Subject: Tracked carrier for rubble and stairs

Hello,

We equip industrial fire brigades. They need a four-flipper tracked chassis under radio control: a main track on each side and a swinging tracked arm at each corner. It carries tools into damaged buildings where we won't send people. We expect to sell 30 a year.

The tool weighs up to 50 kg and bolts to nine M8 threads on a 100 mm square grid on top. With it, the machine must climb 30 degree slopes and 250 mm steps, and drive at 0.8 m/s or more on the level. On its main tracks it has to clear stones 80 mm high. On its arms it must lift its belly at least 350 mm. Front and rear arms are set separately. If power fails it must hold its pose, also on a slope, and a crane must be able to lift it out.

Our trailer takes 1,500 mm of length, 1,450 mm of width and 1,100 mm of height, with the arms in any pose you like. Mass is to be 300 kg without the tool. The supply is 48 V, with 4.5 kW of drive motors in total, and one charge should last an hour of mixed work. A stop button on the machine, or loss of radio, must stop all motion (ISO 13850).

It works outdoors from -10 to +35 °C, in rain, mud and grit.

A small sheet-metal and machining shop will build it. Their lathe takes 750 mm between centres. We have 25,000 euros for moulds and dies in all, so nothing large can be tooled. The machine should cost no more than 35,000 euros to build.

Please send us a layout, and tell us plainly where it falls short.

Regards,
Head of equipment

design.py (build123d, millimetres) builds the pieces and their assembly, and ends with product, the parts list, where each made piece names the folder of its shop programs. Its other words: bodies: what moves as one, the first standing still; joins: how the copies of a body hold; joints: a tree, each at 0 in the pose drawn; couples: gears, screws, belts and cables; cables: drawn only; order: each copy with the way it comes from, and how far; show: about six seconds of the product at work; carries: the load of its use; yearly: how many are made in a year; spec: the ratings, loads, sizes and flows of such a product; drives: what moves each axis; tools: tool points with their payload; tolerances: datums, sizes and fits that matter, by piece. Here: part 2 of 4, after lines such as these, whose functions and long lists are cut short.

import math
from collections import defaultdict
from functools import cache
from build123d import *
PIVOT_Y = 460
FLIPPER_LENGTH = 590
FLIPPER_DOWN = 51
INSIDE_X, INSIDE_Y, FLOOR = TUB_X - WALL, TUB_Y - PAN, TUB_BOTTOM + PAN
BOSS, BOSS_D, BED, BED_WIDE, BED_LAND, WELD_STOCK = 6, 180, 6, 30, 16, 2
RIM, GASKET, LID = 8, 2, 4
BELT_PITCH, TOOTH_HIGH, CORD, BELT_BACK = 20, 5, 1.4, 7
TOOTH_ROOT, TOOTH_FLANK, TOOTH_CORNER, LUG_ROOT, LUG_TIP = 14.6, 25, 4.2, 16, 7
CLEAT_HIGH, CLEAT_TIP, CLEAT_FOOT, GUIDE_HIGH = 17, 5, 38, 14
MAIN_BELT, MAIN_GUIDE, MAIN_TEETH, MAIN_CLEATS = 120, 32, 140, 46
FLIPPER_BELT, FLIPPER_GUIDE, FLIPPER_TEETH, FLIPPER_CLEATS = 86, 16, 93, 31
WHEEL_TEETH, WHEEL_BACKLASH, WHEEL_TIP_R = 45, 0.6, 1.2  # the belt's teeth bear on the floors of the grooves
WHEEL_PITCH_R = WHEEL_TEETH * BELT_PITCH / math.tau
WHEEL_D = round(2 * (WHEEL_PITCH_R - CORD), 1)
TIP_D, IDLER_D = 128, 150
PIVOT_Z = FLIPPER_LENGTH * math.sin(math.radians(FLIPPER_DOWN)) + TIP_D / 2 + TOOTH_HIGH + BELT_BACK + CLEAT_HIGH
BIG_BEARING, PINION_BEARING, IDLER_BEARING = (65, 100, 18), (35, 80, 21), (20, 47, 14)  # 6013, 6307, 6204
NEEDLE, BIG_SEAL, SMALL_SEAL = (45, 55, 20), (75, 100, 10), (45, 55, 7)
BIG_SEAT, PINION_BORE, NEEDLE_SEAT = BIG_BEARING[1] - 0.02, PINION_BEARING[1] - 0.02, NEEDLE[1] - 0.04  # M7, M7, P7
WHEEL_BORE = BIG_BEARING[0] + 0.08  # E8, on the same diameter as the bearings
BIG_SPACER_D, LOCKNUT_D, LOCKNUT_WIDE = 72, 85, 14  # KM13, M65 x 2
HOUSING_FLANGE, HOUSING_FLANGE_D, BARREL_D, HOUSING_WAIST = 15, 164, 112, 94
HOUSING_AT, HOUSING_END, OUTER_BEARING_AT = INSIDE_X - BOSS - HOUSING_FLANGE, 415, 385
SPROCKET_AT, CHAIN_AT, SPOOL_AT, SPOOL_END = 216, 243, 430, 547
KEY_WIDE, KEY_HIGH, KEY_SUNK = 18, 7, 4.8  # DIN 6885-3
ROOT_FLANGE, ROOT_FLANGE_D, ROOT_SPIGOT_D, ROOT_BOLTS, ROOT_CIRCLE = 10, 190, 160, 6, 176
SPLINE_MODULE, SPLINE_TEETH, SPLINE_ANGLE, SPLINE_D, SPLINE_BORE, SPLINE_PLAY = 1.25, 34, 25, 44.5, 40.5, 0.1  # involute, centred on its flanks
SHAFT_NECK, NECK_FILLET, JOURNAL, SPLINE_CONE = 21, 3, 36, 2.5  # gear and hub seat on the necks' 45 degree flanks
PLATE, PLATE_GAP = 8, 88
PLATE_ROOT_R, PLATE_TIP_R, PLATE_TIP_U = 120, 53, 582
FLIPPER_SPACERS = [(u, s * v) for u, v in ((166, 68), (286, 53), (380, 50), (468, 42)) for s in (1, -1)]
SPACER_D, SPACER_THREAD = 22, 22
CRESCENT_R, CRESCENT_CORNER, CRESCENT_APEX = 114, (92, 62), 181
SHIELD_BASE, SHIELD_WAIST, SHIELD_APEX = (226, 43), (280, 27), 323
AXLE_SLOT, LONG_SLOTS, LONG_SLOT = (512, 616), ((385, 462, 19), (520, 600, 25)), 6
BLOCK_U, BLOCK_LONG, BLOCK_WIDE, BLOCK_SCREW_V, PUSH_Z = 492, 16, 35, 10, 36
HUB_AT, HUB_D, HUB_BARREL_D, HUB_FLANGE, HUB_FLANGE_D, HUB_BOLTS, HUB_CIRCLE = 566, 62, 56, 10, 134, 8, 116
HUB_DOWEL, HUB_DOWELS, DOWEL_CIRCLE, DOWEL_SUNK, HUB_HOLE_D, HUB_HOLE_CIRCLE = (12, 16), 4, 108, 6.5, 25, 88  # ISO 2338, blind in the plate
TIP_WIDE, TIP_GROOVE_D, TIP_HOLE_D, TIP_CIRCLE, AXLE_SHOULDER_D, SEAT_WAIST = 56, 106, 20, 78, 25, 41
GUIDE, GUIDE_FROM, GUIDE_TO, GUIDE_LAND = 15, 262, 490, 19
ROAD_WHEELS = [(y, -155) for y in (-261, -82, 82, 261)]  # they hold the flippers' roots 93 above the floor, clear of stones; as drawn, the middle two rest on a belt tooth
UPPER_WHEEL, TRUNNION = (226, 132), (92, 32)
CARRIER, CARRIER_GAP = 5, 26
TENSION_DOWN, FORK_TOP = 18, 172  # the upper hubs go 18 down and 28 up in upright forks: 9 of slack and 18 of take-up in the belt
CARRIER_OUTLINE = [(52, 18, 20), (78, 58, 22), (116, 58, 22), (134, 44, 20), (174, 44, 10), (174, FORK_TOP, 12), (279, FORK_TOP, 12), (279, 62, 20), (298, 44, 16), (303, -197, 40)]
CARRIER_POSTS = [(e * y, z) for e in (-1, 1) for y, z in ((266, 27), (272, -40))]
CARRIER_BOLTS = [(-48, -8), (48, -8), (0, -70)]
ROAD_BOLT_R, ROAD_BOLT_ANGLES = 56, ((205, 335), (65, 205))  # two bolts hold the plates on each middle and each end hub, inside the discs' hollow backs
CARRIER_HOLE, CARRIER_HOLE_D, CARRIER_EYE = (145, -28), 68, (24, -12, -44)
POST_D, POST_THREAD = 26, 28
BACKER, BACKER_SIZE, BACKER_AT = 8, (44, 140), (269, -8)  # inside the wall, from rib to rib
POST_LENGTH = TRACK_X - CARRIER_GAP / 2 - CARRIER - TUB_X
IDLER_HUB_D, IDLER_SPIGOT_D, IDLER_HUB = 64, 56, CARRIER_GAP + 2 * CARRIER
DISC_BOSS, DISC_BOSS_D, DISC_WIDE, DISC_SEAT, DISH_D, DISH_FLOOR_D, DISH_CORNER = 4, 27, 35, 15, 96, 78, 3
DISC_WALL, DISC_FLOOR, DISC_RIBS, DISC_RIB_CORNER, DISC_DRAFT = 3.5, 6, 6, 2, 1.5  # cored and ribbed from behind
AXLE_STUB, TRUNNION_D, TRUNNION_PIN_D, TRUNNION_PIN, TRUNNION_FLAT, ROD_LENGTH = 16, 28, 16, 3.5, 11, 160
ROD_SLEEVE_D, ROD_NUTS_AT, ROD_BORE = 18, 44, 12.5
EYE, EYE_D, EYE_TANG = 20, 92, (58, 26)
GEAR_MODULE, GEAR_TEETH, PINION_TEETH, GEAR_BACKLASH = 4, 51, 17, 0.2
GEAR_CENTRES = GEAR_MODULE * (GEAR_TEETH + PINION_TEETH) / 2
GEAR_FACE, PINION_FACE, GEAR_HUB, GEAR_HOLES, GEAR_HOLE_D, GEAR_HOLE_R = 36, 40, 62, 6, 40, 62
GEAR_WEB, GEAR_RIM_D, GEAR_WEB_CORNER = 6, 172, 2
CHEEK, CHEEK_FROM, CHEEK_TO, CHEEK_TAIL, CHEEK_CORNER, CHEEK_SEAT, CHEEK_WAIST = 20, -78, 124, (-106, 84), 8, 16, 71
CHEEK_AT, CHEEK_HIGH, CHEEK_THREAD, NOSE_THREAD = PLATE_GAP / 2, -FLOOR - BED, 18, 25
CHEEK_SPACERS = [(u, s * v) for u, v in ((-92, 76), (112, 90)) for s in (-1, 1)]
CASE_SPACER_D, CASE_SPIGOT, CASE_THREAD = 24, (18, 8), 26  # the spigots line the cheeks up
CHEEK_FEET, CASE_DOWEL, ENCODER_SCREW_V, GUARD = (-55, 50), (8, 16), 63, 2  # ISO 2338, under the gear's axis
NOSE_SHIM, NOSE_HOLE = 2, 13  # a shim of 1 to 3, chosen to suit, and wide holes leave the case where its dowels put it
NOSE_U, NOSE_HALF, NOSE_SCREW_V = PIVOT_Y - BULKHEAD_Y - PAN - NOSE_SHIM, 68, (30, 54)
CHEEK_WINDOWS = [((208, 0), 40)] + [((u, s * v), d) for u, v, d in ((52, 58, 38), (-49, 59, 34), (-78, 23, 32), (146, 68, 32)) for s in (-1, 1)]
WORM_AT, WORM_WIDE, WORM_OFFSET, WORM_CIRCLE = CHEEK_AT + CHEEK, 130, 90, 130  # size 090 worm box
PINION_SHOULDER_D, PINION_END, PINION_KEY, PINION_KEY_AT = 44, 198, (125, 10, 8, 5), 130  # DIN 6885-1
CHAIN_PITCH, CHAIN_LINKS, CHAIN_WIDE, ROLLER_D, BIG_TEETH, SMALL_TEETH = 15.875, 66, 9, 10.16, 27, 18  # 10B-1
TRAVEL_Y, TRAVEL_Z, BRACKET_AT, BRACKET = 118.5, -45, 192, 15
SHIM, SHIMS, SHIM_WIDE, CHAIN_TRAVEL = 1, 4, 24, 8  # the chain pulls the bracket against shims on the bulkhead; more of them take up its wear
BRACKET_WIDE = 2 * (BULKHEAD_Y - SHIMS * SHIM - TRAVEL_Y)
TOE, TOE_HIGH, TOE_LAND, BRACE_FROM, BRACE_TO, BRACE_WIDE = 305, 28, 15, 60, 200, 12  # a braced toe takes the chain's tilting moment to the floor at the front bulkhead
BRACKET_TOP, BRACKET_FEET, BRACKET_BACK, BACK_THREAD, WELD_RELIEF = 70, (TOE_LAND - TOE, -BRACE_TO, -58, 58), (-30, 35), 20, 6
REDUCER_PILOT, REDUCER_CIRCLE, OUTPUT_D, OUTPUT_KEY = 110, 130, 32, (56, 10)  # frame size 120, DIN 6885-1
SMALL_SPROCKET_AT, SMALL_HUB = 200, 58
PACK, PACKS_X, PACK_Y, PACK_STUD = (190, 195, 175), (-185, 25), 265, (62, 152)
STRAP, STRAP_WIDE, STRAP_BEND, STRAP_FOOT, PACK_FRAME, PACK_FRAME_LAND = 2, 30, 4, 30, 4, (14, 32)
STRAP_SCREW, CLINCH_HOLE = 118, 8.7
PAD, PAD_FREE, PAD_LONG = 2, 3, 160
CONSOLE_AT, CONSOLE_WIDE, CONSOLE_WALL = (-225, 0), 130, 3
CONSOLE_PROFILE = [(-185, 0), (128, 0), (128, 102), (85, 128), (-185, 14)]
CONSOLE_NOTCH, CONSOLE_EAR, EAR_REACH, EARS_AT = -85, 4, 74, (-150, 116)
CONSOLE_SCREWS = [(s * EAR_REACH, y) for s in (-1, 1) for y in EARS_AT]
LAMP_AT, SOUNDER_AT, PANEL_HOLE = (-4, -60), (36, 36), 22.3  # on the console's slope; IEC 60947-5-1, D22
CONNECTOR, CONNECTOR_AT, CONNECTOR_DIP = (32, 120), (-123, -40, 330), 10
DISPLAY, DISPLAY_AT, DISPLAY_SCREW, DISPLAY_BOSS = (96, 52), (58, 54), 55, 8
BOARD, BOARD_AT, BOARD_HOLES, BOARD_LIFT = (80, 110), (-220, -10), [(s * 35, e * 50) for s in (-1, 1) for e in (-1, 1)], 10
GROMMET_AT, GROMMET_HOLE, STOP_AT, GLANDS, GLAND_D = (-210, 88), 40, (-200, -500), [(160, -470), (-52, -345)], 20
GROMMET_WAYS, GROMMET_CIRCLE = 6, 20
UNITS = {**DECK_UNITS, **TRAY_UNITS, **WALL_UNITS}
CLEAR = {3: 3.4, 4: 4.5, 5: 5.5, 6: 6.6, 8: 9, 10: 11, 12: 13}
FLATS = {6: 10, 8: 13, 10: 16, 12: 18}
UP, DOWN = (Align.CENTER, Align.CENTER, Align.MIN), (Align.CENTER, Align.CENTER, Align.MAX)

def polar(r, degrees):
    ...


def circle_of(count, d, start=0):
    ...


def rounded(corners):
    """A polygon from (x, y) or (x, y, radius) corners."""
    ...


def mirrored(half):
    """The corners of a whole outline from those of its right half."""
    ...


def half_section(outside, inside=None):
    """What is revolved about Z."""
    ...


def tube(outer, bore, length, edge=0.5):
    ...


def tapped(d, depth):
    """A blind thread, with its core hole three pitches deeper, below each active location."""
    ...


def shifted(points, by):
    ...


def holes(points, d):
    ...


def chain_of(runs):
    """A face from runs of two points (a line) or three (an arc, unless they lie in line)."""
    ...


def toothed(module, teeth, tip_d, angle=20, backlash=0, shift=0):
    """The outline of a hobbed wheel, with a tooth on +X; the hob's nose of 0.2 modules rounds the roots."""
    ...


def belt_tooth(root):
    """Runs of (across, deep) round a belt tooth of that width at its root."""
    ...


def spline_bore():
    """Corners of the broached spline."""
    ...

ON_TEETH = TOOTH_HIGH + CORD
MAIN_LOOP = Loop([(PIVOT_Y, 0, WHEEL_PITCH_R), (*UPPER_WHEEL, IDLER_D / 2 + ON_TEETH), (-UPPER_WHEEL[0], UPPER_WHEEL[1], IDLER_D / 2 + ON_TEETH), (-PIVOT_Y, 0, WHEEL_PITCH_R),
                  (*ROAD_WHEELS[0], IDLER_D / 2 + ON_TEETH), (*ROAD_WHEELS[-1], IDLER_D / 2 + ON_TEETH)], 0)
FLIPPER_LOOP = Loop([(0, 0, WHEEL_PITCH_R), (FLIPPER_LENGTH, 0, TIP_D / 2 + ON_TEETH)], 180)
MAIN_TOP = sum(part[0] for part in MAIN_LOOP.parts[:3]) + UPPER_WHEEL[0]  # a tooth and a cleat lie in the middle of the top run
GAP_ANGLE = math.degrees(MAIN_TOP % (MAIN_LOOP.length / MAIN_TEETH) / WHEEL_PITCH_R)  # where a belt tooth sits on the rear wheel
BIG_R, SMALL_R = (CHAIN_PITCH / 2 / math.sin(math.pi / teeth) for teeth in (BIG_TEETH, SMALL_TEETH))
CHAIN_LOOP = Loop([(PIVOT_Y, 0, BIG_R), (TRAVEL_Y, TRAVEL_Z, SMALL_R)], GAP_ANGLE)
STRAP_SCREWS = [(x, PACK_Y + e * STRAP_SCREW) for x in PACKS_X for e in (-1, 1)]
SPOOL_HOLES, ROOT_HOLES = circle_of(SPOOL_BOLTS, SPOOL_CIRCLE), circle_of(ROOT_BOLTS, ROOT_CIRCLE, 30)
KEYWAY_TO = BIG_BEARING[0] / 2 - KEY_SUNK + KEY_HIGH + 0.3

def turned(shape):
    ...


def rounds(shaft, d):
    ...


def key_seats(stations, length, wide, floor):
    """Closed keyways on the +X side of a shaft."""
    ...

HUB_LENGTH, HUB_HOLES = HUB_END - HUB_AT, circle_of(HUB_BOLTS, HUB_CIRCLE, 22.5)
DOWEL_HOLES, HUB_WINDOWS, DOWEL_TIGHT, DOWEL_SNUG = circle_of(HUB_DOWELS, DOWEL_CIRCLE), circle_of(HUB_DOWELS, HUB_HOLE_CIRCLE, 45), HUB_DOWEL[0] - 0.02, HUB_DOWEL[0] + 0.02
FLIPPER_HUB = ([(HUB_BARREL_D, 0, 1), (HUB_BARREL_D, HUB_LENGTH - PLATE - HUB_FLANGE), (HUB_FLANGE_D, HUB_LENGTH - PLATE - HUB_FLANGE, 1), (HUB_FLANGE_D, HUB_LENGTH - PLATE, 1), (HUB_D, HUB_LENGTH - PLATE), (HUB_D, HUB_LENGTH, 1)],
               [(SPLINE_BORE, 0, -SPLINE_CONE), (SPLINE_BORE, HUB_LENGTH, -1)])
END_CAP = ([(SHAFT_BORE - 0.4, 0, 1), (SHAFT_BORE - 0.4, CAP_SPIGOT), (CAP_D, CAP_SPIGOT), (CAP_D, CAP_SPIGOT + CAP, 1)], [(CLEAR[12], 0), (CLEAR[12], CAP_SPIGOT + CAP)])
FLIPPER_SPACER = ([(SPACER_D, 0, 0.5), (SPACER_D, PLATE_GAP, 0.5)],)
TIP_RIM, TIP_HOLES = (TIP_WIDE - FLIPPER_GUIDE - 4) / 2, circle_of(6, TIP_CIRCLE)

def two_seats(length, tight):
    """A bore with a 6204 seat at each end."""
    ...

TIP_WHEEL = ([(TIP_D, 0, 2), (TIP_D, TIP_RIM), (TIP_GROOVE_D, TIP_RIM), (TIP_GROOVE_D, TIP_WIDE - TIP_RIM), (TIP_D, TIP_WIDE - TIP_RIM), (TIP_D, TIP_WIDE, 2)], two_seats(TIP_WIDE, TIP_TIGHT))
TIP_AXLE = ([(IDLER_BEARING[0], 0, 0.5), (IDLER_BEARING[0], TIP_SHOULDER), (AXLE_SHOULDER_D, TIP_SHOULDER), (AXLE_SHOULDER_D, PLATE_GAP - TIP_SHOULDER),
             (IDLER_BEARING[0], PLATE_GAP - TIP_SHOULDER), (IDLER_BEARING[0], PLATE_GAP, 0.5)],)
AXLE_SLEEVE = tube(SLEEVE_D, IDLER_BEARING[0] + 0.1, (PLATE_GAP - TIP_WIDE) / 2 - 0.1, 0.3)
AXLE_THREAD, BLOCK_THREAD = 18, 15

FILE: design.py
def plate_outline():
    lean = math.degrees(math.acos((PLATE_ROOT_R - PLATE_TIP_R) / PLATE_TIP_U))
    root, tip = polar(PLATE_ROOT_R, lean), shifted([polar(PLATE_TIP_R, lean)], (PLATE_TIP_U, 0))[0]
    flip = lambda p: (p[0], -p[1])
    with BuildSketch() as crescent:
        add(rounded([CRESCENT_CORNER, flip(CRESCENT_CORNER), (CRESCENT_APEX, 0)]))
        Circle(CRESCENT_R, mode=Mode.SUBTRACT)
        fillet(crescent.vertices(), 2)
    with BuildSketch() as outline:
        with BuildLine():
            ThreePointArc(root, (-PLATE_ROOT_R, 0), flip(root))
            Line(flip(root), flip(tip))
            ThreePointArc(flip(tip), (PLATE_TIP_U + PLATE_TIP_R, 0), tip)
            Line(tip, root)
        make_face()
        add(crescent.sketch, mode=Mode.SUBTRACT)
        add(rounded([(*flip(SHIELD_BASE), 5), (*flip(SHIELD_WAIST), 60), (SHIELD_APEX, 0, 5), (*SHIELD_WAIST, 60), (*SHIELD_BASE, 5)]), mode=Mode.SUBTRACT)
        holes(FLIPPER_SPACERS, CLEAR[10])
        holes([(BLOCK_U, s * BLOCK_SCREW_V) for s in (-1, 1)], CLEAR[6])
        with Locations((sum(AXLE_SLOT) / 2, 0)):
            SlotOverall(AXLE_SLOT[1] - AXLE_SLOT[0], CLEAR[8], mode=Mode.SUBTRACT)
        for start, end, v in LONG_SLOTS:
            with Locations(((start + end) / 2, v), ((start + end) / 2, -v)):
                SlotOverall(end - start, LONG_SLOT, mode=Mode.SUBTRACT)
    return outline.sketch


def make_outer_plate():
    with BuildPart() as plate:
        with BuildSketch():
            add(plate_outline())
            holes([(0, 0)], HUB_D + 0.3)
            holes(HUB_HOLES, CLEAR[8])
        extrude(amount=PLATE)
        with Locations(*DOWEL_HOLES):
            Cylinder(DOWEL_SNUG / 2, DOWEL_SUNK, align=UP, mode=Mode.SUBTRACT)
    return plate.part


def make_inner_plate():
    with BuildPart() as plate:
        with BuildSketch():
            add(plate_outline())
            holes([(0, 0)], ROOT_SPIGOT_D + 0.5)
            holes(ROOT_HOLES, 6)
        extrude(amount=PLATE)
    return plate.part


def make_flipper_hub():
    with BuildPart() as hub:
        revolve(half_section(*FLIPPER_HUB), Axis.Z)
        extrude(rounded(spline_bore()), HUB_LENGTH, mode=Mode.SUBTRACT)
        for points, d in ((HUB_HOLES, 8), (DOWEL_HOLES, DOWEL_TIGHT), (HUB_WINDOWS, HUB_HOLE_D)):
            with Locations(*points):
                Hole(d / 2)
    return hub.part


def make_end_cap():
    return turned(END_CAP)


def tapped_bar(shape, d, depth):
    """A turned bar with a blind thread in each end."""
    with BuildPart() as bar:
        revolve(half_section(*shape), Axis.Z)
        with Locations(Pos(0, 0, shape[0][-1][1]), Rot(180, 0, 0)):
            tapped(d, depth)
    return bar.part


def make_flipper_spacer():
    return tapped_bar(FLIPPER_SPACER, 10, SPACER_THREAD)


def make_tip_axle():
    return tapped_bar(TIP_AXLE, 8, AXLE_THREAD)


def make_axle_sleeve():
    return turned(AXLE_SLEEVE)


def make_tip_wheel():
    with BuildPart() as wheel:
        revolve(half_section(*TIP_WHEEL), Axis.Z)
        with Locations(*TIP_HOLES):
            Hole(TIP_HOLE_D / 2)
    return wheel.part


def make_tension_block():
    with BuildPart() as block:
        Box(BLOCK_LONG, BLOCK_WIDE, PLATE_GAP)
        with Locations(Pos(0, 0, PLATE_GAP / 2), Pos(0, 0, -PLATE_GAP / 2) * Rot(180, 0, 0)):
            with Locations((0, BLOCK_SCREW_V), (0, -BLOCK_SCREW_V)):
                tapped(6, BLOCK_THREAD)
        with Locations(Plane.YZ):
            with Locations((0, PUSH_Z), (0, -PUSH_Z)):
                Hole(8 / 2)
    return block.part


GUIDE_BORE = SPACER_D - 0.08
GUIDE_HOLES = [at for at in FLIPPER_SPACERS if at[0] > GUIDE_FROM and at[1] > 0]


def make_belt_guide():
    root, tip = WHEEL_D / 2 - GUIDE_HIGH - 1, TIP_D / 2 + TOOTH_HIGH - GUIDE_HIGH - 1
    lean = math.asin((root - tip) / FLIPPER_LENGTH)
    edge = lambda u: (root - u * math.sin(lean)) / math.cos(lean)
    with BuildPart() as guide:
        with BuildSketch():
            add(rounded([(GUIDE_FROM, GUIDE_HOLES[0][1] - GUIDE_LAND, 10), (GUIDE_TO, GUIDE_HOLES[-1][1] - GUIDE_LAND, 10), (GUIDE_TO, edge(GUIDE_TO), 15), (GUIDE_FROM, edge(GUIDE_FROM), 25)]))
            holes(GUIDE_HOLES, GUIDE_BORE)
        extrude(amount=GUIDE)
    return guide.part


# ================================================================ carrier and idlers
TENSION_ANGLE = math.degrees(math.atan2(UPPER_WHEEL[1] - TRUNNION[1], UPPER_WHEEL[0] - TRUNNION[0]))
ROAD_BOLTS = mirrored([at for wheel, angles in zip(ROAD_WHEELS[2:], ROAD_BOLT_ANGLES) for at in shifted([polar(ROAD_BOLT_R, a) for a in angles], wheel)])
POST = ([(POST_D, 0, 0.5), (POST_D, POST_LENGTH, 0.5)],)
CARRIER_SPACER = [(20, 0, 0.5), (20, CARRIER_GAP, 0.5)], [(CLEAR[10], 0), (CLEAR[10], CARRIER_GAP)]
IDLER_HUB_SHAPE = ([(IDLER_SPIGOT_D, 0, 0.5), (IDLER_SPIGOT_D, CARRIER), (IDLER_HUB_D, CARRIER), (IDLER_HUB_D, IDLER_HUB - CARRIER), (IDLER_SPIGOT_D, IDLER_HUB - CARRIER), (IDLER_SPIGOT_D, IDLER_HUB, 0.5)], two_seats(IDLER_HUB, 0.015))
AXLE_HALF = IDLER_HUB / 2 + DISC_SEAT - 1.5 + AXLE_STUB
AXLE_END = [(12, 0, 1.2), (12, AXLE_STUB), (IDLER_BEARING[0], AXLE_STUB, 0.5), (IDLER_BEARING[0], AXLE_HALF - IDLER_HUB / 2 + IDLER_BEARING[2]), (AXLE_SHOULDER_D, AXLE_HALF - IDLER_HUB / 2 + IDLER_BEARING[2])]
IDLER_AXLE = (AXLE_END + [(d, 2 * AXLE_HALF - z, *c) for d, z, *c in AXLE_END[::-1]],)
DISC_BORE = IDLER_BEARING[0] + 0.02  # H7; the flange nut clamps disc and inner ring against the axle's shoulder
IDLER_DISC = ([(DISC_BOSS_D, 0), (DISC_BOSS_D, DISC_BOSS), (IDLER_D, DISC_BOSS, 2), (IDLER_D, DISC_BOSS + DISC_WIDE, 4)],
              [(DISC_BORE, 0, -0.5), (DISC_BORE, DISC_SEAT), (DISH_FLOOR_D, DISC_SEAT), (DISH_D - 6, DISC_BOSS + DISC_WIDE - 3), (DISH_D, DISC_BOSS + DISC_WIDE)])
TRUNNION_LENGTH, ROD_SLEEVE_LENGTH = CARRIER_GAP + 2 * (TRUNNION_PIN + AXLE_STUB), ROD_NUTS_AT - TRUNNION_FLAT
ROD_SLEEVE = [(ROD_SLEEVE_D, 0, 0.3), (ROD_SLEEVE_D, ROD_SLEEVE_LENGTH, 0.3)], [(ROD_BORE, 0), (ROD_BORE, ROD_SLEEVE_LENGTH)]
TRUNNION_END = [(12, 0, 1.2), (12, AXLE_STUB), (TRUNNION_PIN_D, AXLE_STUB, 0.5), (TRUNNION_PIN_D, AXLE_STUB + TRUNNION_PIN), (TRUNNION_D, AXLE_STUB + TRUNNION_PIN)]
TRUNNION_SHAPE = (TRUNNION_END + [(d, TRUNNION_LENGTH - z, *c) for d, z, *c in TRUNNION_END[::-1]],)


def make_carrier_plate():
    eye_half, eye_top, eye_tip = CARRIER_EYE
    with BuildPart() as plate:
        with BuildSketch():
            add(rounded(mirrored(CARRIER_OUTLINE)))
            holes(ROAD_WHEELS, IDLER_SPIGOT_D + 0.3)
            holes(mirrored([CARRIER_HOLE]), CARRIER_HOLE_D)
            holes(mirrored([TRUNNION]), TRUNNION_PIN_D + 0.3)
            holes(CARRIER_POSTS + CARRIER_BOLTS + ROAD_BOLTS, CLEAR[10])
            add(rounded([(-eye_half, eye_top, 4), (0, eye_tip, 4), (eye_half, eye_top, 4)]), mode=Mode.SUBTRACT)
            for e in (-1, 1):
                with Locations((e * UPPER_WHEEL[0], FORK_TOP)):
                    SlotCenterToCenter(2 * (FORK_TOP - UPPER_WHEEL[1] + TENSION_DOWN), IDLER_SPIGOT_D + 0.3, rotation=90, mode=Mode.SUBTRACT)
        extrude(amount=CARRIER)
    return plate.part


def make_carrier_post():
    return tapped_bar(POST, 10, POST_THREAD)


def make_post_backer():
    with BuildPart() as backer:
        with BuildSketch():
            RectangleRounded(*BACKER_SIZE, 6)
            holes([(y - BACKER_AT[0], z - BACKER_AT[1]) for y, z in CARRIER_POSTS if y > 0], CLEAR[10])
        extrude(amount=BACKER)
    return backer.part


def make_carrier_spacer():
    return turned(CARRIER_SPACER)


def make_idler_hub():
    return turned(IDLER_HUB_SHAPE)


def make_idler_axle():
    return turned(IDLER_AXLE)


def disc_core():
    """The room behind the dish, less its ribs."""
    top, floor, draft = DISC_BOSS + DISC_WIDE - DISC_WALL, DISC_SEAT - DISC_FLOOR, math.tan(math.radians(DISC_DRAFT))
    tread, boss = IDLER_D / 2 - DISC_WALL, DISC_BOSS_D / 2
    with BuildPart() as core:
        revolve(Plane.XZ * rounded([(boss + 1, -DISC_BOSS), (boss + 3, floor, 4), (DISH_FLOOR_D / 2 + 2, floor, 4), (DISH_D / 2 + 0.5, top, 3), (tread - DISC_WIDE * draft, top, 3), (tread, -DISC_BOSS)]), Axis.Z)
        for k in range(DISC_RIBS):
            rib = rounded(mirrored([(DISC_WALL / 2 - 0.3, DISC_SEAT, 1), (DISC_WALL / 2 - 0.3 + (top + 1 - DISC_SEAT) * draft, top + 1)]))
            extrude(Plane.YZ.rotated((0, 0, 360 * (k + 0.5) / DISC_RIBS)) * rib, IDLER_D / 2, dir=polar(1, 360 * (k + 0.5) / DISC_RIBS), mode=Mode.SUBTRACT)
        flanks = [face for face in core.faces().filter_by(GeomType.PLANE) if abs(face.normal_at().Z) < 0.1]
        fillet([edge for face in flanks for edge in face.edges() if edge.center().Z > DISC_SEAT + 2], DISC_RIB_CORNER)
    return core.part


def make_idler_disc():
    core = disc_core()
    with BuildPart() as disc:
        revolve(half_section(*IDLER_DISC), Axis.Z)
        fillet(rounds(disc, DISH_FLOOR_D), DISH_CORNER)
        add(core, mode=Mode.SUBTRACT)
    return disc.part


def make_trunnion():
    with BuildPart() as trunnion:
        revolve(half_section(*TRUNNION_SHAPE), Axis.Z)
        split(bisect_by=Plane.YZ.offset(TRUNNION_FLAT), keep=Keep.BOTTOM)
        with Locations(Plane.YZ.shift_origin((0, 0, TRUNNION_LENGTH / 2))):
            Hole(ROD_BORE / 2)
    return trunnion.part


def make_rod_sleeve():
    return turned(ROD_SLEEVE)


def eye_outline():
    with BuildSketch() as outline:
        Circle(EYE_D / 2)
        Rectangle(*EYE_TANG, align=(Align.MIN, Align.CENTER))
        fillet([v for v in outline.vertices() if v.X > 0 and abs(v.Y) > 1], 4)
        holes([(0, 0)], IDLER_HUB_D + 0.4)
    return outline.sketch


def make_rod_eye():
    with BuildPart() as eye:
        extrude(eye_outline(), EYE)
        with Locations(Plane.YZ.shift_origin((0, 0, EYE / 2))):
            Cylinder(12 / 2, EYE_TANG[0], align=UP, mode=Mode.SUBTRACT)
    return eye.part


# ================================================================ drives
GEAR_D, PINION_D = GEAR_MODULE * (GEAR_TEETH + 2), GEAR_MODULE * (PINION_TEETH + 2)
PINION_FROM = -CHEEK_AT - CHEEK_SEAT
GEAR_SEAT, PINION_SHOULDER = -PINION_FROM - BIG_BEARING[2], -PINION_FROM - PINION_BEARING[2]
GEAR_END = [(BIG_BEARING[0], -GEAR_HUB, 1), (BIG_BEARING[0], -GEAR_SEAT), (BIG_SEAL[0], -GEAR_SEAT), (BIG_SEAL[0], -GEAR_FACE / 2), (GEAR_D, -GEAR_FACE / 2, 1)]
GEAR_BLANK = (GEAR_END + [(d, -z, *c) for d, z, *c in GEAR_END[::-1]], [(SPLINE_BORE, -GEAR_HUB, -SPLINE_CONE), (SPLINE_BORE, GEAR_HUB, -SPLINE_CONE)])
PINION_SEAT = PINION_BEARING[0] + 0.015  # m5
PINION_BLANK = ([(PINION_SEAT, PINION_FROM, 1), (PINION_SEAT, -PINION_SHOULDER), (PINION_SHOULDER_D, -PINION_SHOULDER), (PINION_SHOULDER_D, -PINION_FACE / 2), (PINION_D, -PINION_FACE / 2, 1),
                 (PINION_D, PINION_FACE / 2, 1), (PINION_SHOULDER_D, PINION_FACE / 2), (PINION_SHOULDER_D, PINION_SHOULDER), (PINION_SEAT, PINION_SHOULDER), (PINION_SEAT, PINION_END, 1)],)
WORM_HOLES, REDUCER_HOLES = circle_of(4, WORM_CIRCLE, 45), circle_of(4, REDUCER_CIRCLE, 45)
ENCODER_SCREWS = [(0, s * ENCODER_SCREW_V) for s in (-1, 1)]


def cut_teeth(teeth, tip_d, face):
    with BuildSketch() as gaps:
        Circle(tip_d / 2 + 5)
        add(toothed(GEAR_MODULE, teeth, tip_d + 0.4, backlash=GEAR_BACKLASH), mode=Mode.SUBTRACT)
    extrude(gaps.sketch, face / 2, both=True, mode=Mode.SUBTRACT)


def make_gear():
    with BuildPart() as gear:
        revolve(half_section(*GEAR_BLANK), Axis.Z)
        for s in (-1, 1):
            hub, rim, web = BIG_SEAL[0] / 2, GEAR_RIM_D / 2, s * GEAR_WEB / 2
            revolve(Plane.XZ * rounded([(hub, web, GEAR_WEB_CORNER), (rim, web, GEAR_WEB_CORNER), (rim, s * GEAR_FACE), (hub, s * GEAR_FACE)][::s]), Axis.Z, mode=Mode.SUBTRACT)
        cut_teeth(GEAR_TEETH, GEAR_D, GEAR_FACE)
        with PolarLocations(GEAR_HOLE_R, GEAR_HOLES):
            Hole(GEAR_HOLE_D / 2)
        extrude(rounded(spline_bore()), GEAR_HUB, both=True, mode=Mode.SUBTRACT)
    return gear.part


def make_pinion():
    length, wide, high, sunk = PINION_KEY
    with BuildPart() as pinion:
        revolve(half_section(*PINION_BLANK), Axis.Z)
        cut_teeth(PINION_TEETH, PINION_D, PINION_FACE)
        extrude(key_seats([PINION_KEY_AT], length, wide, PINION_BEARING[0] / 2 - sunk), high, mode=Mode.SUBTRACT)
    return pinion.part


def cheek_outline():
    upper = [(NOSE_U, NOSE_HALF), (CHEEK_TO, CHEEK_HIGH), (CHEEK_FROM, CHEEK_HIGH), CHEEK_TAIL]
    with BuildSketch() as outline:
        add(rounded([(u, s * v, CHEEK_CORNER) for s in (1, -1) for u, v in upper[::s]]))
        for at, d in CHEEK_WINDOWS:
            holes([at], d)
    return outline.sketch


CHEEK_BORES = ((0, BIG_SEAT, CHEEK_SEAT, HOUSING_WAIST), (GEAR_CENTRES, PINION_BORE, CHEEK_SEAT, CHEEK_WAIST))
SPIGOT_BORE, SPIGOT_DEEP, CHEEK_DOWEL_HOLE = CASE_SPIGOT[0] + 0.02, CASE_SPIGOT[1] + 1, (CASE_DOWEL[0] + 0.02, CASE_DOWEL[1] - BED + 3)
NOSE_HOLES = [s * v for s in (-1, 1) for v in NOSE_SCREW_V]
CASE_SPACER_END = [(CASE_SPIGOT[0], 0, 0.5), (CASE_SPIGOT[0], CASE_SPIGOT[1]), (CASE_SPACER_D, CASE_SPIGOT[1], 0.5)]
CASE_SPACER = (CASE_SPACER_END + [(d, PLATE_GAP + 2 * CASE_SPIGOT[1] - z, *c) for d, z, *c in CASE_SPACER_END[::-1]],)

def make_cheek():
    with BuildPart() as cheek:
        extrude(cheek_outline(), CHEEK)
        for u, seat, depth, shoulder in CHEEK_BORES:
            with Locations(Pos(u, 0, 0) * Rot(180, 0, 0)):
                CounterBoreHole(shoulder / 2, seat / 2, depth)
                Cone(seat / 2 - 0.5, seat / 2 + 0.5, 1, align=DOWN, mode=Mode.SUBTRACT)
        with Locations(*[Pos(*at) * Rot(180, 0, 0) for at in CHEEK_SPACERS]):
            CounterBoreHole(CLEAR[10] / 2, SPIGOT_BORE / 2, SPIGOT_DEEP)
        with Locations(*shifted(WORM_HOLES, (GEAR_CENTRES, 0))):
            Hole(CLEAR[10] / 2)
        with Locations(*ENCODER_SCREWS):
            Hole(5 / 2)
        with Locations(*[Pos(u, s * CHEEK_HIGH, CHEEK / 2) * Rot(-s * 90, 0, 0) for u in CHEEK_FEET for s in (-1, 1)]):
            tapped(8, CHEEK_THREAD)
        with Locations(*[Pos(0, s * CHEEK_HIGH, CHEEK / 2) * Rot(-s * 90, 0, 0) for s in (-1, 1)]):
            Cylinder(CHEEK_DOWEL_HOLE[0] / 2, CHEEK_DOWEL_HOLE[1], align=DOWN, mode=Mode.SUBTRACT)
            with Locations((0, 0, -CHEEK_DOWEL_HOLE[1])):
                Cone(0, CHEEK_DOWEL_HOLE[0] / 2, 0.3 * CASE_DOWEL[0], align=DOWN, mode=Mode.SUBTRACT)
        with Locations(*[Pos(NOSE_U, v, CHEEK / 2) * Rot(0, 90, 0) for v in NOSE_HOLES]):
            tapped(10, NOSE_THREAD)
    return cheek.part


def make_case_spacer():
    return tapped_bar(CASE_SPACER, 10, CASE_THREAD)


def make_nose_shim():
    """A fork that drops over a cheek's two nose screws."""
    low = NOSE_SCREW_V[0] - SHIM_WIDE / 2
    with BuildPart() as shim:
        with BuildSketch():
            with Locations((0, (low + NOSE_HALF + SHIM_WIDE) / 2)):
                RectangleRounded(SHIM_WIDE, NOSE_HALF + SHIM_WIDE - low, 2)
            with Locations((0, low)):
                SlotCenterToCenter(2 * (NOSE_SCREW_V[1] - low), CLEAR[10], rotation=90, mode=Mode.SUBTRACT)
        extrude(amount=NOSE_SHIM)
    return shim.part


GUARD_HOLES = [(u, s * (CHEEK_AT + CHEEK / 2)) for u in CHEEK_FEET for s in (-1, 1)]


def make_gear_guard():
    with BuildPart() as guard:
        with BuildSketch():
            with Locations(((CHEEK_FROM + CHEEK_TO) / 2, 0)):
                RectangleRounded(CHEEK_TO - CHEEK_FROM, 2 * WORM_AT - 1, 5)
            holes(GUARD_HOLES, CLEAR[8])
        extrude(amount=GUARD)
    return guard.part


def bracket_outline():
    foot, half = FLOOR - TRAVEL_Z, BRACKET_WIDE / 2
    low, near, slope = foot + BRACE_WIDE, REDUCER_PILOT / 2 + TOE_LAND, math.atan2(BRACKET_TOP - foot - TOE_HIGH, BRACE_TO - BRACE_FROM)
    far = BRACE_TO + (TOE_HIGH - BRACE_WIDE - BRACE_WIDE / math.cos(slope)) / math.tan(slope)
    with BuildSketch() as outline:
        add(rounded([(foot, WELD_RELIEF - half), (foot + WELD_RELIEF, -half), (BRACKET_TOP, -half, 25), (BRACKET_TOP, BRACE_FROM, 25), (foot + TOE_HIGH, BRACE_TO, 40), (foot + TOE_HIGH, TOE, 5), (foot, TOE)]))
        add(rounded([(low, near, 8), (low + (far - near) * math.tan(slope), near, 8), (low, far, 8)]), mode=Mode.SUBTRACT)
    return outline.sketch


def make_travel_bracket():
    with BuildPart() as bracket:
        with BuildSketch():
            add(bracket_outline())
            holes([(0, 0)], REDUCER_PILOT + 0.3)
            holes(REDUCER_HOLES, CLEAR[8])
        extrude(amount=BRACKET)
        with Locations(*[Pos(FLOOR - TRAVEL_Z, -y, BRACKET / 2) * Rot(0, -90, 0) for y in BRACKET_FEET]):
            tapped(8, CHEEK_THREAD)
        with Locations(*[Pos(z, -BRACKET_WIDE / 2, BRACKET / 2) * Rot(90, 0, 0) for z in BRACKET_BACK]):
            tapped(8, BACK_THREAD)
    return bracket.part


def make_chain_shim():
    """A fork that drops over the bracket's two back screws."""
    low = FLOOR - TRAVEL_Z + WELD_RELIEF
    with BuildPart() as shim:
        with BuildSketch():
            with Locations((0, (low + BRACKET_TOP) / 2)):
                RectangleRounded(SHIM_WIDE, BRACKET_TOP - low, 2)
            with Locations((0, low)):
                SlotCenterToCenter(2 * (BRACKET_BACK[1] - low), CLEAR[8], rotation=90, mode=Mode.SUBTRACT)
        extrude(amount=SHIM)
    return shim.part


# ================================================================ deck
def make_pack_frame():
    with BuildPart() as frame:
        with BuildSketch():
            with Locations((sum(PACKS_X) / 2, PACK_Y)):
                RectangleRounded(PACKS_X[1] - PACKS_X[0] + PACK[0] + 2 * PACK_FRAME_LAND[0], PACK[1] + 2 * PACK_FRAME_LAND[1], 10)
            with Locations(*[(x, PACK_Y) for x in PACKS_X]):
                RectangleRounded(PACK[0] + 0.6, PACK[1] + 0.6, 6, mode=Mode.SUBTRACT)
            holes(STRAP_SCREWS, CLEAR[6])
        extrude(amount=PACK_FRAME)
    return frame.part


STRAP_HALF, STRAP_HIGH = PACK[1] / 2 + 0.5, PACK[2] + PAD - PACK_FRAME


def make_pack_strap():
    inner, outer, toe = STRAP_BEND, STRAP_BEND + STRAP, STRAP_HALF + STRAP_FOOT
    under = [(STRAP_HALF, 0, inner), (STRAP_HALF, -STRAP_HIGH, outer), (toe, -STRAP_HIGH)]
    over = [(toe, STRAP - STRAP_HIGH), (STRAP_HALF + STRAP, STRAP - STRAP_HIGH, inner), (STRAP_HALF + STRAP, STRAP, outer)]
    with BuildPart() as strap:
        extrude(Plane.XZ * rounded(mirrored(under + over)), STRAP_WIDE / 2, both=True)
        with Locations((STRAP_SCREW, 0), (-STRAP_SCREW, 0)):
            Hole(CLEAR[6] / 2)
    return strap.part


def make_pack_pad():
    with BuildPart() as pad:
        with BuildSketch():
            RectangleRounded(STRAP_WIDE, PAD_LONG, 3)
        extrude(amount=PAD_FREE)
    return pad.part


def on_slope(x, y):
    """A frame on the console's sloping top."""
    (y0, z0), (y1, z1) = CONSOLE_PROFILE[-1], CONSOLE_PROFILE[-2]
    return Pos(x, y, z0 + (y - y0) * (z1 - z0) / (y1 - y0)) * Rot(math.degrees(math.atan2(z1 - z0, y1 - y0)), 0, 0)


def make_console():
    side = rounded([(*c, 8) if c[1] else c for c in CONSOLE_PROFILE])
    room = offset(rounded([(*c, 8) if c[1] else (c[0], -2 * CONSOLE_WALL) for c in CONSOLE_PROFILE]), -CONSOLE_WALL, kind=Kind.INTERSECTION)
    with BuildPart() as console:
        extrude(Plane.YZ * side, CONSOLE_WIDE / 2, both=True)
        chamfer([e for e in console.edges() if abs(abs(e.center().X) - CONSOLE_WIDE / 2) < 0.01 and e.center().Z > 0.1], 1.5)
        with BuildSketch():
            with Locations(*[(0, y) for y in EARS_AT]):
                SlotCenterToCenter(2 * EAR_REACH, 14)
            holes(CONSOLE_SCREWS, CLEAR[4])
        extrude(amount=CONSOLE_EAR)
        extrude(Plane.YZ * room, CONSOLE_WIDE / 2 - CONSOLE_WALL, both=True, mode=Mode.SUBTRACT)
        with Locations((CONSOLE_WIDE / 2, CONSOLE_NOTCH)):
            Box(4 * CONSOLE_WALL, 5, 12, mode=Mode.SUBTRACT)
        with Locations(on_slope(*LAMP_AT), on_slope(*SOUNDER_AT)):
            Hole(PANEL_HOLE / 2, 2 * CONSOLE_WALL)
        with BuildSketch(Plane.YZ.offset(-CONSOLE_WIDE / 2)):
            with Locations(*shifted([(DISPLAY_SCREW, 0), (-DISPLAY_SCREW, 0)], DISPLAY_AT)):
                Circle(4)
        extrude(amount=DISPLAY_BOSS)
        with BuildSketch(Plane.YZ.offset(-CONSOLE_WIDE / 2)):
            with Locations(DISPLAY_AT):
                Rectangle(DISPLAY[0] + 0.6, DISPLAY[1] + 0.6)
                with Locations((DISPLAY_SCREW, 0), (-DISPLAY_SCREW, 0)):
                    Circle(2.2 / 2)
        extrude(amount=DISPLAY_BOSS, mode=Mode.SUBTRACT)
    return console.part


def make_board():
    with BuildPart() as board:
        with BuildSketch():
            RectangleRounded(*BOARD, 3)
            holes(BOARD_HOLES, 3.2)
        extrude(amount=1.6)
    return board.part


# ================================================================ bought: belts, chains, sprockets
def cleated_belt(loop, wide, guide, teeth, first_tooth, cleats, first_cleat):
    root, back = -CORD, BELT_BACK - CORD
    step, top, tip = loop.length / teeth, back + CLEAT_HIGH, root - GUIDE_HIGH
    tooth = [[(across, root - deep) for across, deep in run] for run in belt_tooth(TOOTH_ROOT)] + [[(TOOTH_ROOT / 2, root), (step / 2, root), (step - TOOTH_ROOT / 2, root)]]
    corners = [(-LUG_ROOT / 2, 0), (-LUG_TIP / 2, tip), (LUG_TIP / 2, tip), (LUG_ROOT / 2, 0), (step - LUG_ROOT / 2, 0)]
    step, hollow = loop.length / cleats, (CLEAT_FOOT / 5, back + CLEAT_HIGH / 3)
    cleat = [[(-CLEAT_FOOT / 2, back), (-hollow[0], hollow[1]), (-CLEAT_TIP / 2, top)], [(-CLEAT_TIP / 2, top), (0, top), (CLEAT_TIP / 2, top)], [(CLEAT_TIP / 2, top), hollow, (CLEAT_FOOT / 2, back)],
             [(CLEAT_FOOT / 2, back), (step / 2, back), (step - CLEAT_FOOT / 2, back)]]
    tread = loop.repeated(cleats, first_cleat, cleat).outer_wire()
    with BuildPart() as belt:
        extrude(Face(tread, [loop.repeated(teeth, first_tooth, tooth).outer_wire()]), wide / 2, both=True)
        extrude(Face(loop.outline(2).outer_wire(), [loop.repeated(teeth, first_tooth, list(zip(corners, corners[1:]))).outer_wire()]), guide / 2, both=True)
    return belt.part


def make_main_belt():
    return cleated_belt(MAIN_LOOP, MAIN_BELT, MAIN_GUIDE, MAIN_TEETH, MAIN_TOP, MAIN_CLEATS, MAIN_TOP)


def make_flipper_belt():
    first_tooth = WHEEL_PITCH_R * math.radians((GAP_ANGLE + FLIPPER_DOWN - 180) % (360 / WHEEL_TEETH))
    lowest = FLIPPER_LOOP.length / 2 + (TIP_D / 2 + ON_TEETH) * math.radians(FLIPPER_DOWN - 90)
    return cleated_belt(FLIPPER_LOOP, FLIPPER_BELT, FLIPPER_GUIDE, FLIPPER_TEETH, first_tooth, FLIPPER_CLEATS, lowest)


def make_chain():
    step = CHAIN_LOOP.length / CHAIN_LINKS
    edge = lambda way: CHAIN_LOOP.repeated(CHAIN_LINKS, step / 2, [[(0, way * 5), (step / 2, way * 7.3), (step, way * 5)]]).outer_wire()
    plates = Face(edge(1), [edge(-1)])
    with BuildPart() as chain:
        for z in (-CHAIN_WIDE / 2 - 3.5, CHAIN_WIDE / 2 + 0.3):
            extrude(Pos(0, 0, z) * plates, 3.2, dir=(0, 0, 1))
        with Locations(*[CHAIN_LOOP.at(k * step) for k in range(CHAIN_LINKS)]):
            Cylinder(ROLLER_D / 2, CHAIN_WIDE + 2)
    return chain.part


def sprocket_outline(teeth, r):
    """Teeth of a 10B sprocket, with a roller's seat on -X."""
    step, seat, runs = 360 / teeth, ROLLER_D / 2 + 0.15, []
    for k in range(teeth):
        a = 180 + k * step
        local = lambda out, along: (polar(r + out, a)[0] + polar(along, a + 90)[0], polar(r + out, a)[1] + polar(along, a + 90)[1])
        before, after = local(-seat / 2, -seat * 0.866), local(-seat / 2, seat * 0.866)
        runs += [[polar(r + 4, a - step * 0.46), before], [before, local(-seat, 0), after], [after, polar(r + 4, a + step * 0.46)], [polar(r + 4, a + step * 0.46), polar(r + 4, a + step * 0.54)]]
    return chain_of(runs)


def make_big_sprocket():
    length = HOUSING_AT - SPROCKET_AT
    with BuildPart() as sprocket:
        extrude(Pos(0, 0, CHAIN_AT - SPROCKET_AT) * sprocket_outline(BIG_TEETH, BIG_R), CHAIN_WIDE, dir=(0, 0, 1))
        Cylinder(42, length - 2, align=UP)
        Cylinder(BIG_SEAL[0] / 2, length, align=UP)
        Hole(WHEEL_BORE / 2)
        Box(KEYWAY_TO, KEY_WIDE + 0.04, length, align=(Align.MIN, Align.CENTER, Align.MIN), mode=Mode.SUBTRACT)
    return sprocket.part


def make_small_sprocket():
    with BuildPart() as sprocket:
        extrude(Pos(0, 0, CHAIN_AT - SMALL_SPROCKET_AT) * sprocket_outline(SMALL_TEETH, SMALL_R), CHAIN_WIDE, dir=(0, 0, 1))
        Cylinder(26, SMALL_HUB, align=UP)
        Hole((OUTPUT_D - 0.02) / 2)  # put on warm and drawn home by the end screw: the fit carries the reversing torque, and the key backs it up
        Box(OUTPUT_D / 2 + 3.3, OUTPUT_KEY[1] + 0.04, SMALL_HUB, align=(Align.MIN, Align.CENTER, Align.MIN), mode=Mode.SUBTRACT)
    return sprocket.part


# ================================================================ bought: gearmotors and electrics, to catalogue sizes
def along_x(start, z=0, y=0):
    return Plane(origin=(start, y, z), x_dir=(0, 1, 0), z_dir=(1, 0, 0))


TRAVEL_MOTOR_Z, TRAVEL_MOTOR_AT, TRAVEL_SOCKETS = -115, 78, ((255, 12), (290, 8))
SERVO_AT, SERVO_SOCKETS = 222, ((335, 10), (375, 8))
OUTPUT_SHOULDER = SMALL_SPROCKET_AT - BRACKET_AT


def make_travel_reducer():
    with BuildPart() as reducer:
        extrude(rounded([(x * 60, y * 60, 10) for x, y in ((-1, -1), (1, -1), (1, 1), (-1, 1))]), -18)
        Cylinder(57, 60, align=DOWN)
        Cylinder(REDUCER_PILOT / 2, 5, align=UP)
        with Locations((0, 0, TRAVEL_MOTOR_Z)):
            Box(116, 116, 116)
        with BuildSketch(along_x(58, TRAVEL_MOTOR_Z)):
            RectangleRounded(112, 112, 10)
        extrude(amount=TRAVEL_MOTOR_AT - 58)
        Hole(40.4 / 2, 40.5)
        with Locations(*REDUCER_HOLES):
            Cylinder(8 / 2, 16, align=DOWN, mode=Mode.SUBTRACT)
    return reducer.part


def make_travel_output():
    with BuildPart() as output:
        revolve(half_section([(40, -40), (40, OUTPUT_SHOULDER), (OUTPUT_D, OUTPUT_SHOULDER), (OUTPUT_D, OUTPUT_SHOULDER + SMALL_HUB - 0.5, 0.5)]), Axis.Z)
        extrude(key_seats([OUTPUT_SHOULDER + SMALL_HUB / 2 - 0.5], *OUTPUT_KEY, OUTPUT_D / 2 - 5), 8)
        with Locations((0, 0, OUTPUT_SHOULDER + SMALL_HUB)):
            Cylinder(12 / 2, 28, align=DOWN, mode=Mode.SUBTRACT)
    return output.part


def motor(size, start, stack, brake, encoder, sockets, y, z):
    """A square brushless motor along X: flange, stator, brake, encoder cap, and its two sockets on +Z."""
    with BuildPart() as case:
        at = start
        for length, across, corner in ((14, size, 8), (stack, size - 2, size / 4), (brake, size, size / 5), (encoder, size - 14, size / 3)):
            with BuildSketch(along_x(at, z, y)):
                RectangleRounded(across, across, corner)
            extrude(amount=length)
            at += length
        for x, r in sockets:
            with Locations((x, y, z)):
                Cylinder(r, size / 2 + 16, align=UP)
    return case.part


def make_travel_motor():
    return motor(110, TRAVEL_MOTOR_AT, 138, 48, 28, TRAVEL_SOCKETS, 0, TRAVEL_MOTOR_Z)


def make_servo():
    return motor(80, SERVO_AT, 84, 46, 30, SERVO_SOCKETS, WORM_OFFSET, WORM_WIDE / 2)


def make_worm_box():
    with BuildPart() as box:
        with BuildSketch(Plane.XY.offset(15)):
            with Locations((0, 16)):
                RectangleRounded(206, 238, 28)
        extrude(amount=WORM_WIDE - 30)
        Cylinder(80, WORM_WIDE, align=UP)
        for start, end, across, corner in ((90, 120, 76, 37), (120, 132, 88, 8), (132, SERVO_AT - 16, 80, 39), (SERVO_AT - 16, SERVO_AT, 82, 8)):  # neck, flange, planetary stage
            with BuildSketch(along_x(start, WORM_WIDE / 2, WORM_OFFSET)):
                RectangleRounded(across, across, corner)
            extrude(amount=end - start)
        Hole(50.4 / 2)
        with Locations((0, 0, WORM_WIDE / 2)):
            Cylinder(70.4 / 2, WORM_WIDE - 99.8, mode=Mode.SUBTRACT)
        with Locations(*WORM_HOLES):
            Hole(10 / 2, 19)
    return box.part


def make_worm_output():
    with BuildPart() as output:
        revolve(half_section(*tube(50, PINION_BEARING[0] + 0.05, WORM_WIDE)), Axis.Z)
        revolve(half_section([(70, 50), (70, WORM_WIDE - 50)], [(48, 50), (48, WORM_WIDE - 50)]), Axis.Z)
        Box(PINION_BEARING[0] / 2 + 3.3, PINION_KEY[1] + 0.04, WORM_WIDE, align=(Align.MIN, Align.CENTER, Align.MIN), mode=Mode.SUBTRACT)
    return output.part


def make_encoder_case():
    with BuildPart() as case:
        Cylinder(50, 22, align=UP)
        with BuildSketch():
            SlotCenterToCenter(2 * ENCODER_SCREW_V, 18, rotation=90)
            holes(ENCODER_SCREWS, CLEAR[5])
        extrude(amount=4)
        with Locations(along_x(45, 12)):
            Cylinder(6, 17, align=UP)
        Hole(60.4 / 2)
    return case.part


def make_encoder_ring():
    with BuildPart() as ring:
        revolve(half_section(*tube(60, 45, 32)), Axis.Z)
        with Locations(along_x(0, 27)):
            Cylinder(5 / 2, 31, align=UP, mode=Mode.SUBTRACT)
    return ring.part


def make_pack():
    with BuildPart() as pack:
        Box(*PACK, align=UP)
        fillet(pack.edges().filter_by(lambda e: e.center().Z > 1), 12)
        with Locations(*[Pos(s * PACK_STUD[0], -PACK[1] / 2, PACK_STUD[1]) * Rot(90, 0, 0) for s in (-1, 1)]):
            Cylinder(10, 14, align=UP)
        with Locations(Pos(PACK_STUD[0], PACK[1] / 2, PACK_STUD[1]) * Rot(-90, 0, 0)):  # charging socket
            Cylinder(9, 6, align=UP)
    return pack.part


SOCKET, SOCKET_WIDE, POWER_PLUG, SIGNAL_PLUG, SIGNAL_TONGUE = 10, 13, (22, 46), (28, 72, 24), (16, 60, 8)
SOCKETS = {"Travel driver": [(50, -15, 18), (50, 15, 18)] + [(-50, y, 17) for y in (-9, 9, -50, 50, -29, 29)],  # motor, encoder; supply, bus, stop line
           "Isolator": [(-34, 0, 34), (34, 0, 34)], "Main fuse": [(-13, 50, 22), (-22, -32, 22)], "Receiver": [(-28, 30, 10)], "Inertial sensor": [(18, 0, 7)],
           "Contactor": [(28, -14, 26), (-18, 28, 22), (-28, 18, 36), (-28, -4, 10)], "Control fuse": [(10, 0, 10), (-10, 0, 10)],
           "Fuse block": [(26, -60, 22), (-26, -60, 22)] + [(s * 40, y, 17) for s in (-1, 1) for y in (-50, -32, 32, 50)] + [(40, 0, 25), (-40, 0, 25)],
           "Signal socket": [(15, y, 9) for y in (-30, -15, 0, 15, 30)], "Brake resistor": [(30, 95, 15)],
           **{name: [(x, e * 45, 18) for e in (-1, 1) for x in (-half, half)] for name, half in (("Stop relay", 15), ("Converter", 20), ("Brake chopper", 20))}}
SOCKETS["Flipper driver"] = SOCKETS["Travel driver"]


def socket_frame(name, index):
    """At the foot of a unit's socket, with Z pointing out of it."""
    x, y, z = SOCKETS[name][index]
    return Location(Plane((x, y, z), (0, 0, 1), (x, 0, 0) if abs(x) == UNITS[name][0][0] / 2 else (0, y, 0)))


def make_unit(name):
    """A cased unit on a foot plate, with its sockets and terminals on the sides."""
    (wide, long, high), reach, d, _ = UNITS[name]
    with BuildPart() as unit:
        with BuildSketch():
            RectangleRounded(wide, 2 * reach + 3 * d, 4)
            holes([(0, reach), (0, -reach)], CLEAR[d])
        extrude(amount=3)
        with BuildSketch():
            RectangleRounded(wide, long, 4)
        extrude(amount=high)
        with Locations(*[socket_frame(name, k) for k in range(len(SOCKETS[name]))]):
            Box(min(SOCKET_WIDE, high - 6), SOCKET_WIDE, 2 * SOCKET)
        if name == "Signal socket":
            with Locations((0, 0, high)):
                Box(*SIGNAL_TONGUE, align=UP)
        if name == "Isolator":
            with Locations((0, 0, high)):
                Cylinder(24, 14, align=UP)
                Box(14, 62, 32, align=UP)
        if name == "Receiver":
            with Locations(Pos(15, -25, high - 4) * Rot(-48, 0, 0)):
                Cylinder(5, 30, align=UP)
                Cylinder(2.5, 125, align=UP)
    return unit.part


def make_power_plug():
    with BuildPart() as body:
        revolve(half_section([(POWER_PLUG[0], 0, 0.5), (POWER_PLUG[0], POWER_PLUG[1], 3)]), Axis.Z)
        Box(SOCKET_WIDE - 0.04, SOCKET_WIDE - 0.04, SOCKET + 1, align=UP, mode=Mode.SUBTRACT)
    return body.part


def make_signal_plug():
    with BuildPart() as body:
        with BuildSketch():
            RectangleRounded(*SIGNAL_PLUG[:2], 3)
        extrude(amount=SIGNAL_PLUG[2])
        Box(SIGNAL_TONGUE[0] - 0.04, SIGNAL_TONGUE[1] - 0.04, SIGNAL_TONGUE[2] + 1, align=UP, mode=Mode.SUBTRACT)
    return body.part


def make_connector():
    """Both halves, mated, with their grip ribs."""
    d, length = CONNECTOR
    ribs = [(d - 5 * (k in (0, 3)), at + 10 * (k > 1)) for at in range(20, length - 20, 18) for k in range(4)]
    return turned(([(d / 2 + 2, 0), (d - 5, 14), *ribs, (d - 5, length - 14), (d / 2 + 2, length)],))


def make_lamp():
    with BuildPart() as lamp:
        with BuildSketch():
            RectangleRounded(26, 30, 3)
        extrude(amount=7)
        Cylinder(22 / 2, 18, align=DOWN)
    return lamp.part


def make_sounder():
    return turned(([(22, -24), (22, 0), (50, 0), (50, 26, 4)],))


def make_display():
    with BuildPart() as display:
        with BuildSketch():
            RectangleRounded(2 * DISPLAY_SCREW + 12, DISPLAY[1] + 12, 4)
            holes([(DISPLAY_SCREW, 0), (-DISPLAY_SCREW, 0)], 3.2)
        extrude(amount=3)
        Box(*DISPLAY, 14, align=DOWN)
    return display.part


def make_stop_button():
    return turned(([(22, -42), (22, 0), (30, 0), (30, 12), (18, 12), (18, 18), (40, 18), (40, 27), (30, 32)],))


def make_stop_nut():
    return turned(tube(30, 22, 6))


def make_gland():
    with BuildPart() as gland:
        with BuildSketch():
            RegularPolygon(13, 6, major_radius=False)
        extrude(amount=20)
        revolve(half_section([(GLAND_D, -9), (GLAND_D, 20), (25, 20), (18, 26)]), Axis.Z)
        Hole(12.2 / 2)
    return gland.part


def make_gland_nut():
    with BuildPart() as nut:
        with BuildSketch():
            RegularPolygon(13, 6, major_radius=False)
            holes([(0, 0)], GLAND_D)
        extrude(amount=4)
    return nut.part


def make_grommet():
    lip = GROMMET_HOLE + 4
    with BuildPart() as grommet:
        revolve(half_section([(lip, -2), (lip, 0), (GROMMET_HOLE, 0), (GROMMET_HOLE, LID), (lip, LID), (lip, LID + 2)]), Axis.Z)
        with Locations(*circle_of(GROMMET_WAYS, GROMMET_CIRCLE)):
            Hole(4 / 2)
    return grommet.part


def make_clinch_nut(d, hole, shank, body, high, deep):
    with BuildPart() as nut:
        revolve(half_section([(hole + 0.05, -shank), (hole + 0.05, 0), (body, 0), (body, high, 1)]), Axis.Z)
        Cylinder(d / 2, 2 * deep, mode=Mode.SUBTRACT)
    return nut.part


def make_standoff():
    with BuildPart() as standoff:
        with BuildSketch():
            RegularPolygon(2.75, 6, major_radius=False)
        extrude(amount=BOARD_LIFT)
        Cylinder(3 / 2, 5, align=DOWN)
        with Locations((0, 0, BOARD_LIFT)):
            Hole(3 / 2, 7)
    return standoff.part


# ================================================================ bought: standard parts
def make_screw(standard, d, length):
    head = {"ISO4762": lambda w={3: 5.5, 4: 7, 5: 8.5, 6: 10, 8: 13, 10: 16, 12: 18}.get(d): [(w, 0), (w, d, d / 10)],
            "ISO7380": lambda w={5: 9.5, 6: 10.5, 8: 14, 10: 17.5}.get(d): [(w, 0), (w, 0.08 * d), (0.9 * w, 0.22 * d), (0.68 * w, 0.42 * d), (0.4 * w, 0.55 * d)],
            "ISO4017": lambda: [(1.2 * FLATS[d], 0), (1.2 * FLATS[d], 0.64 * d, 0.11 * d)],
            "PLUG": lambda: [(1.8 * d, 0), (1.8 * d, d / 3, 1)],
            "TAPPING": lambda: [(1.9 * d, 0), (1.9 * d, 0.7 * d, 0.3 * d)]}[standard]()
    with BuildPart() as screw:
        revolve(half_section([(d, -length, min(0.6, 0.12 * d)), (d, 0), *head]), Axis.Z)
        if standard == "ISO4017":
            with BuildSketch():
                RegularPolygon(FLATS[d] / 2, 6, major_radius=False)
            extrude(amount=length + d, both=True, mode=Mode.INTERSECT)
        else:
            with BuildSketch(Plane.XY.offset(head[-1][1])):
                RegularPolygon(d * (0.4 if standard == "ISO4762" else 0.28), 6, major_radius=False)
            extrude(amount=-0.55 * head[-1][1], mode=Mode.SUBTRACT)
    return screw.part


def make_nut(d, high, collar=0, flange=0):
    with BuildPart() as nut:
        with BuildSketch():
            RegularPolygon(FLATS[d] / 2, 6, major_radius=False)
        extrude(amount=high)
        revolve(half_section([(1.2 * FLATS[d], 0, d / 10), (1.2 * FLATS[d], high, d / 10)]), Axis.Z, mode=Mode.INTERSECT)
        if collar:
            revolve(half_section([(0.94 * FLATS[d], high), (0.8 * FLATS[d], high + collar)]), Axis.Z)
        if flange:
            revolve(half_section([(flange, 0), (flange, 1.8), (FLATS[d] - 1, 4)]), Axis.Z)
        Hole(d / 2)
    return nut.part


def make_locknut():
    with BuildPart() as nut:
        revolve(half_section([(LOCKNUT_D - 6, 0), (LOCKNUT_D, 3), (LOCKNUT_D, LOCKNUT_WIDE, 0.5)], [(BIG_BEARING[0], 0), (BIG_BEARING[0], LOCKNUT_WIDE)]), Axis.Z)
        with PolarLocations(LOCKNUT_D / 2, 4):
            Box(6, 7, 2 * LOCKNUT_WIDE, mode=Mode.SUBTRACT)
    return nut.part


def make_ring(bore, outer, wide):
    with BuildPart() as ring:
        Cylinder(outer / 2, wide, align=UP)
        Hole(bore / 2)
    return ring.part


def make_inner_ring(bore, outer, wide):
    return make_ring(bore, bore + 0.32 * (outer - bore), wide)


def make_outer_ring(bore, outer, wide):
    return make_ring(bore + 0.32 * (outer - bore) + 0.6, outer, wide)


def make_seal(bore, outer, wide):
    return turned(([(outer, 0, 0.5), (outer, wide, 0.5)], [(outer - 4, 0), (outer - 4, wide - 2), (bore + 3, wide - 2), (bore + 3, 2), (bore - 0.4, 2), (bore - 0.4, 3), (bore + 1, wide)]))


def make_key(length, wide, high):
    with BuildPart() as key:
        extrude(key_seats([0], length, wide, 0), high)
    return key.part


def make_dowel(d, length):
    return turned(([(d, 0, d / 10), (d, length, d / 10)],))


def make_rod(length):
    return turned(([(12, -length, 0.6), (12, 0)],))


# ================================================================ layout: where each copy stands, what it moves with, when it goes in
places, bodies, joins, joints, couples, drives, screws = defaultdict(list), defaultdict(list, hull=[]), [], [], [], [], {}
HULL, OVER = Pos(0, 0, PIVOT_Z), Rot(180, 0, 0)
SIDES, ENDS = {-1: "right", 1: "left"}, {-1: "front", 1: "rear"}
ABOVE, BELOW = (0, 0, 1), (0, 0, -1)


def put(name, place, body="hull"):
    places[name].append(place)
    bodies[body].append(f"{name}-{len(places[name])}")
    return bodies[body][-1]


def axle(side, y=0, z=0, angle=0):
    """A frame whose Z points outward along an axle, and whose X is turned by angle from the rear toward the top."""
    return Location(Plane(origin=(0, y, PIVOT_Z + z), x_dir=(0, *polar(1, angle)), z_dir=(side, 0, 0)))


def way(frame, local=(0, 0, 1)):
    return [round(v, 6) for v in (frame * Pos(*local)).position - frame.position]


def step(copies, source, travel):
    return {"put": copies if isinstance(copies, list) else [copies], "from": list(source), "travel": travel}


def first(*copies):
    return {"put": list(copies)}


def group(name, steps, **how):
    return [{"group": name, "steps": steps}, {"put": ["@" + name], **how}]


def screwed(name, frame, points, z, body="hull"):
    """Screws or nuts that bear on the level z of a frame, and the step that puts them in."""
    return step([put(name, frame * Pos(*at, z), body) for at in points], way(frame), 70)


def bearing(size, place, inner_body, outer_body, shaft, housing):
    inner, outer = put(f"Bearing {size} inner", place, inner_body), put(f"Bearing {size} outer", place, outer_body)
    joins.extend([ring, seat, "press"] for ring, seat in ((inner, shaft), (outer, housing)) if seat)
    return [inner, outer]


def hinge(name, on, frame, z=0, **more):
    joints.append({"name": name, "type": "hinge", "on": on, "moves": name, "at": list((frame * Pos(0, 0, z)).position), "axis": [1, 0, 0], **more})


def weld(copies, *to):
    joins.extend([copy, other, "weld"] for copy in copies for other in to)
    return copies


def case_frame(e):
    """X from the pivot toward the pinion, Y up, Z toward the worm box."""
    return axle(-e, e * PIVOT_Y, 0, 90 + 90 * e)


def bed_places(e):
    return [case_frame(e) * Rot(-90, 0, 0) * Pos(0, s * (CHEEK_AT + CHEEK / 2), FLOOR) for s in SIDES]


beds = {}
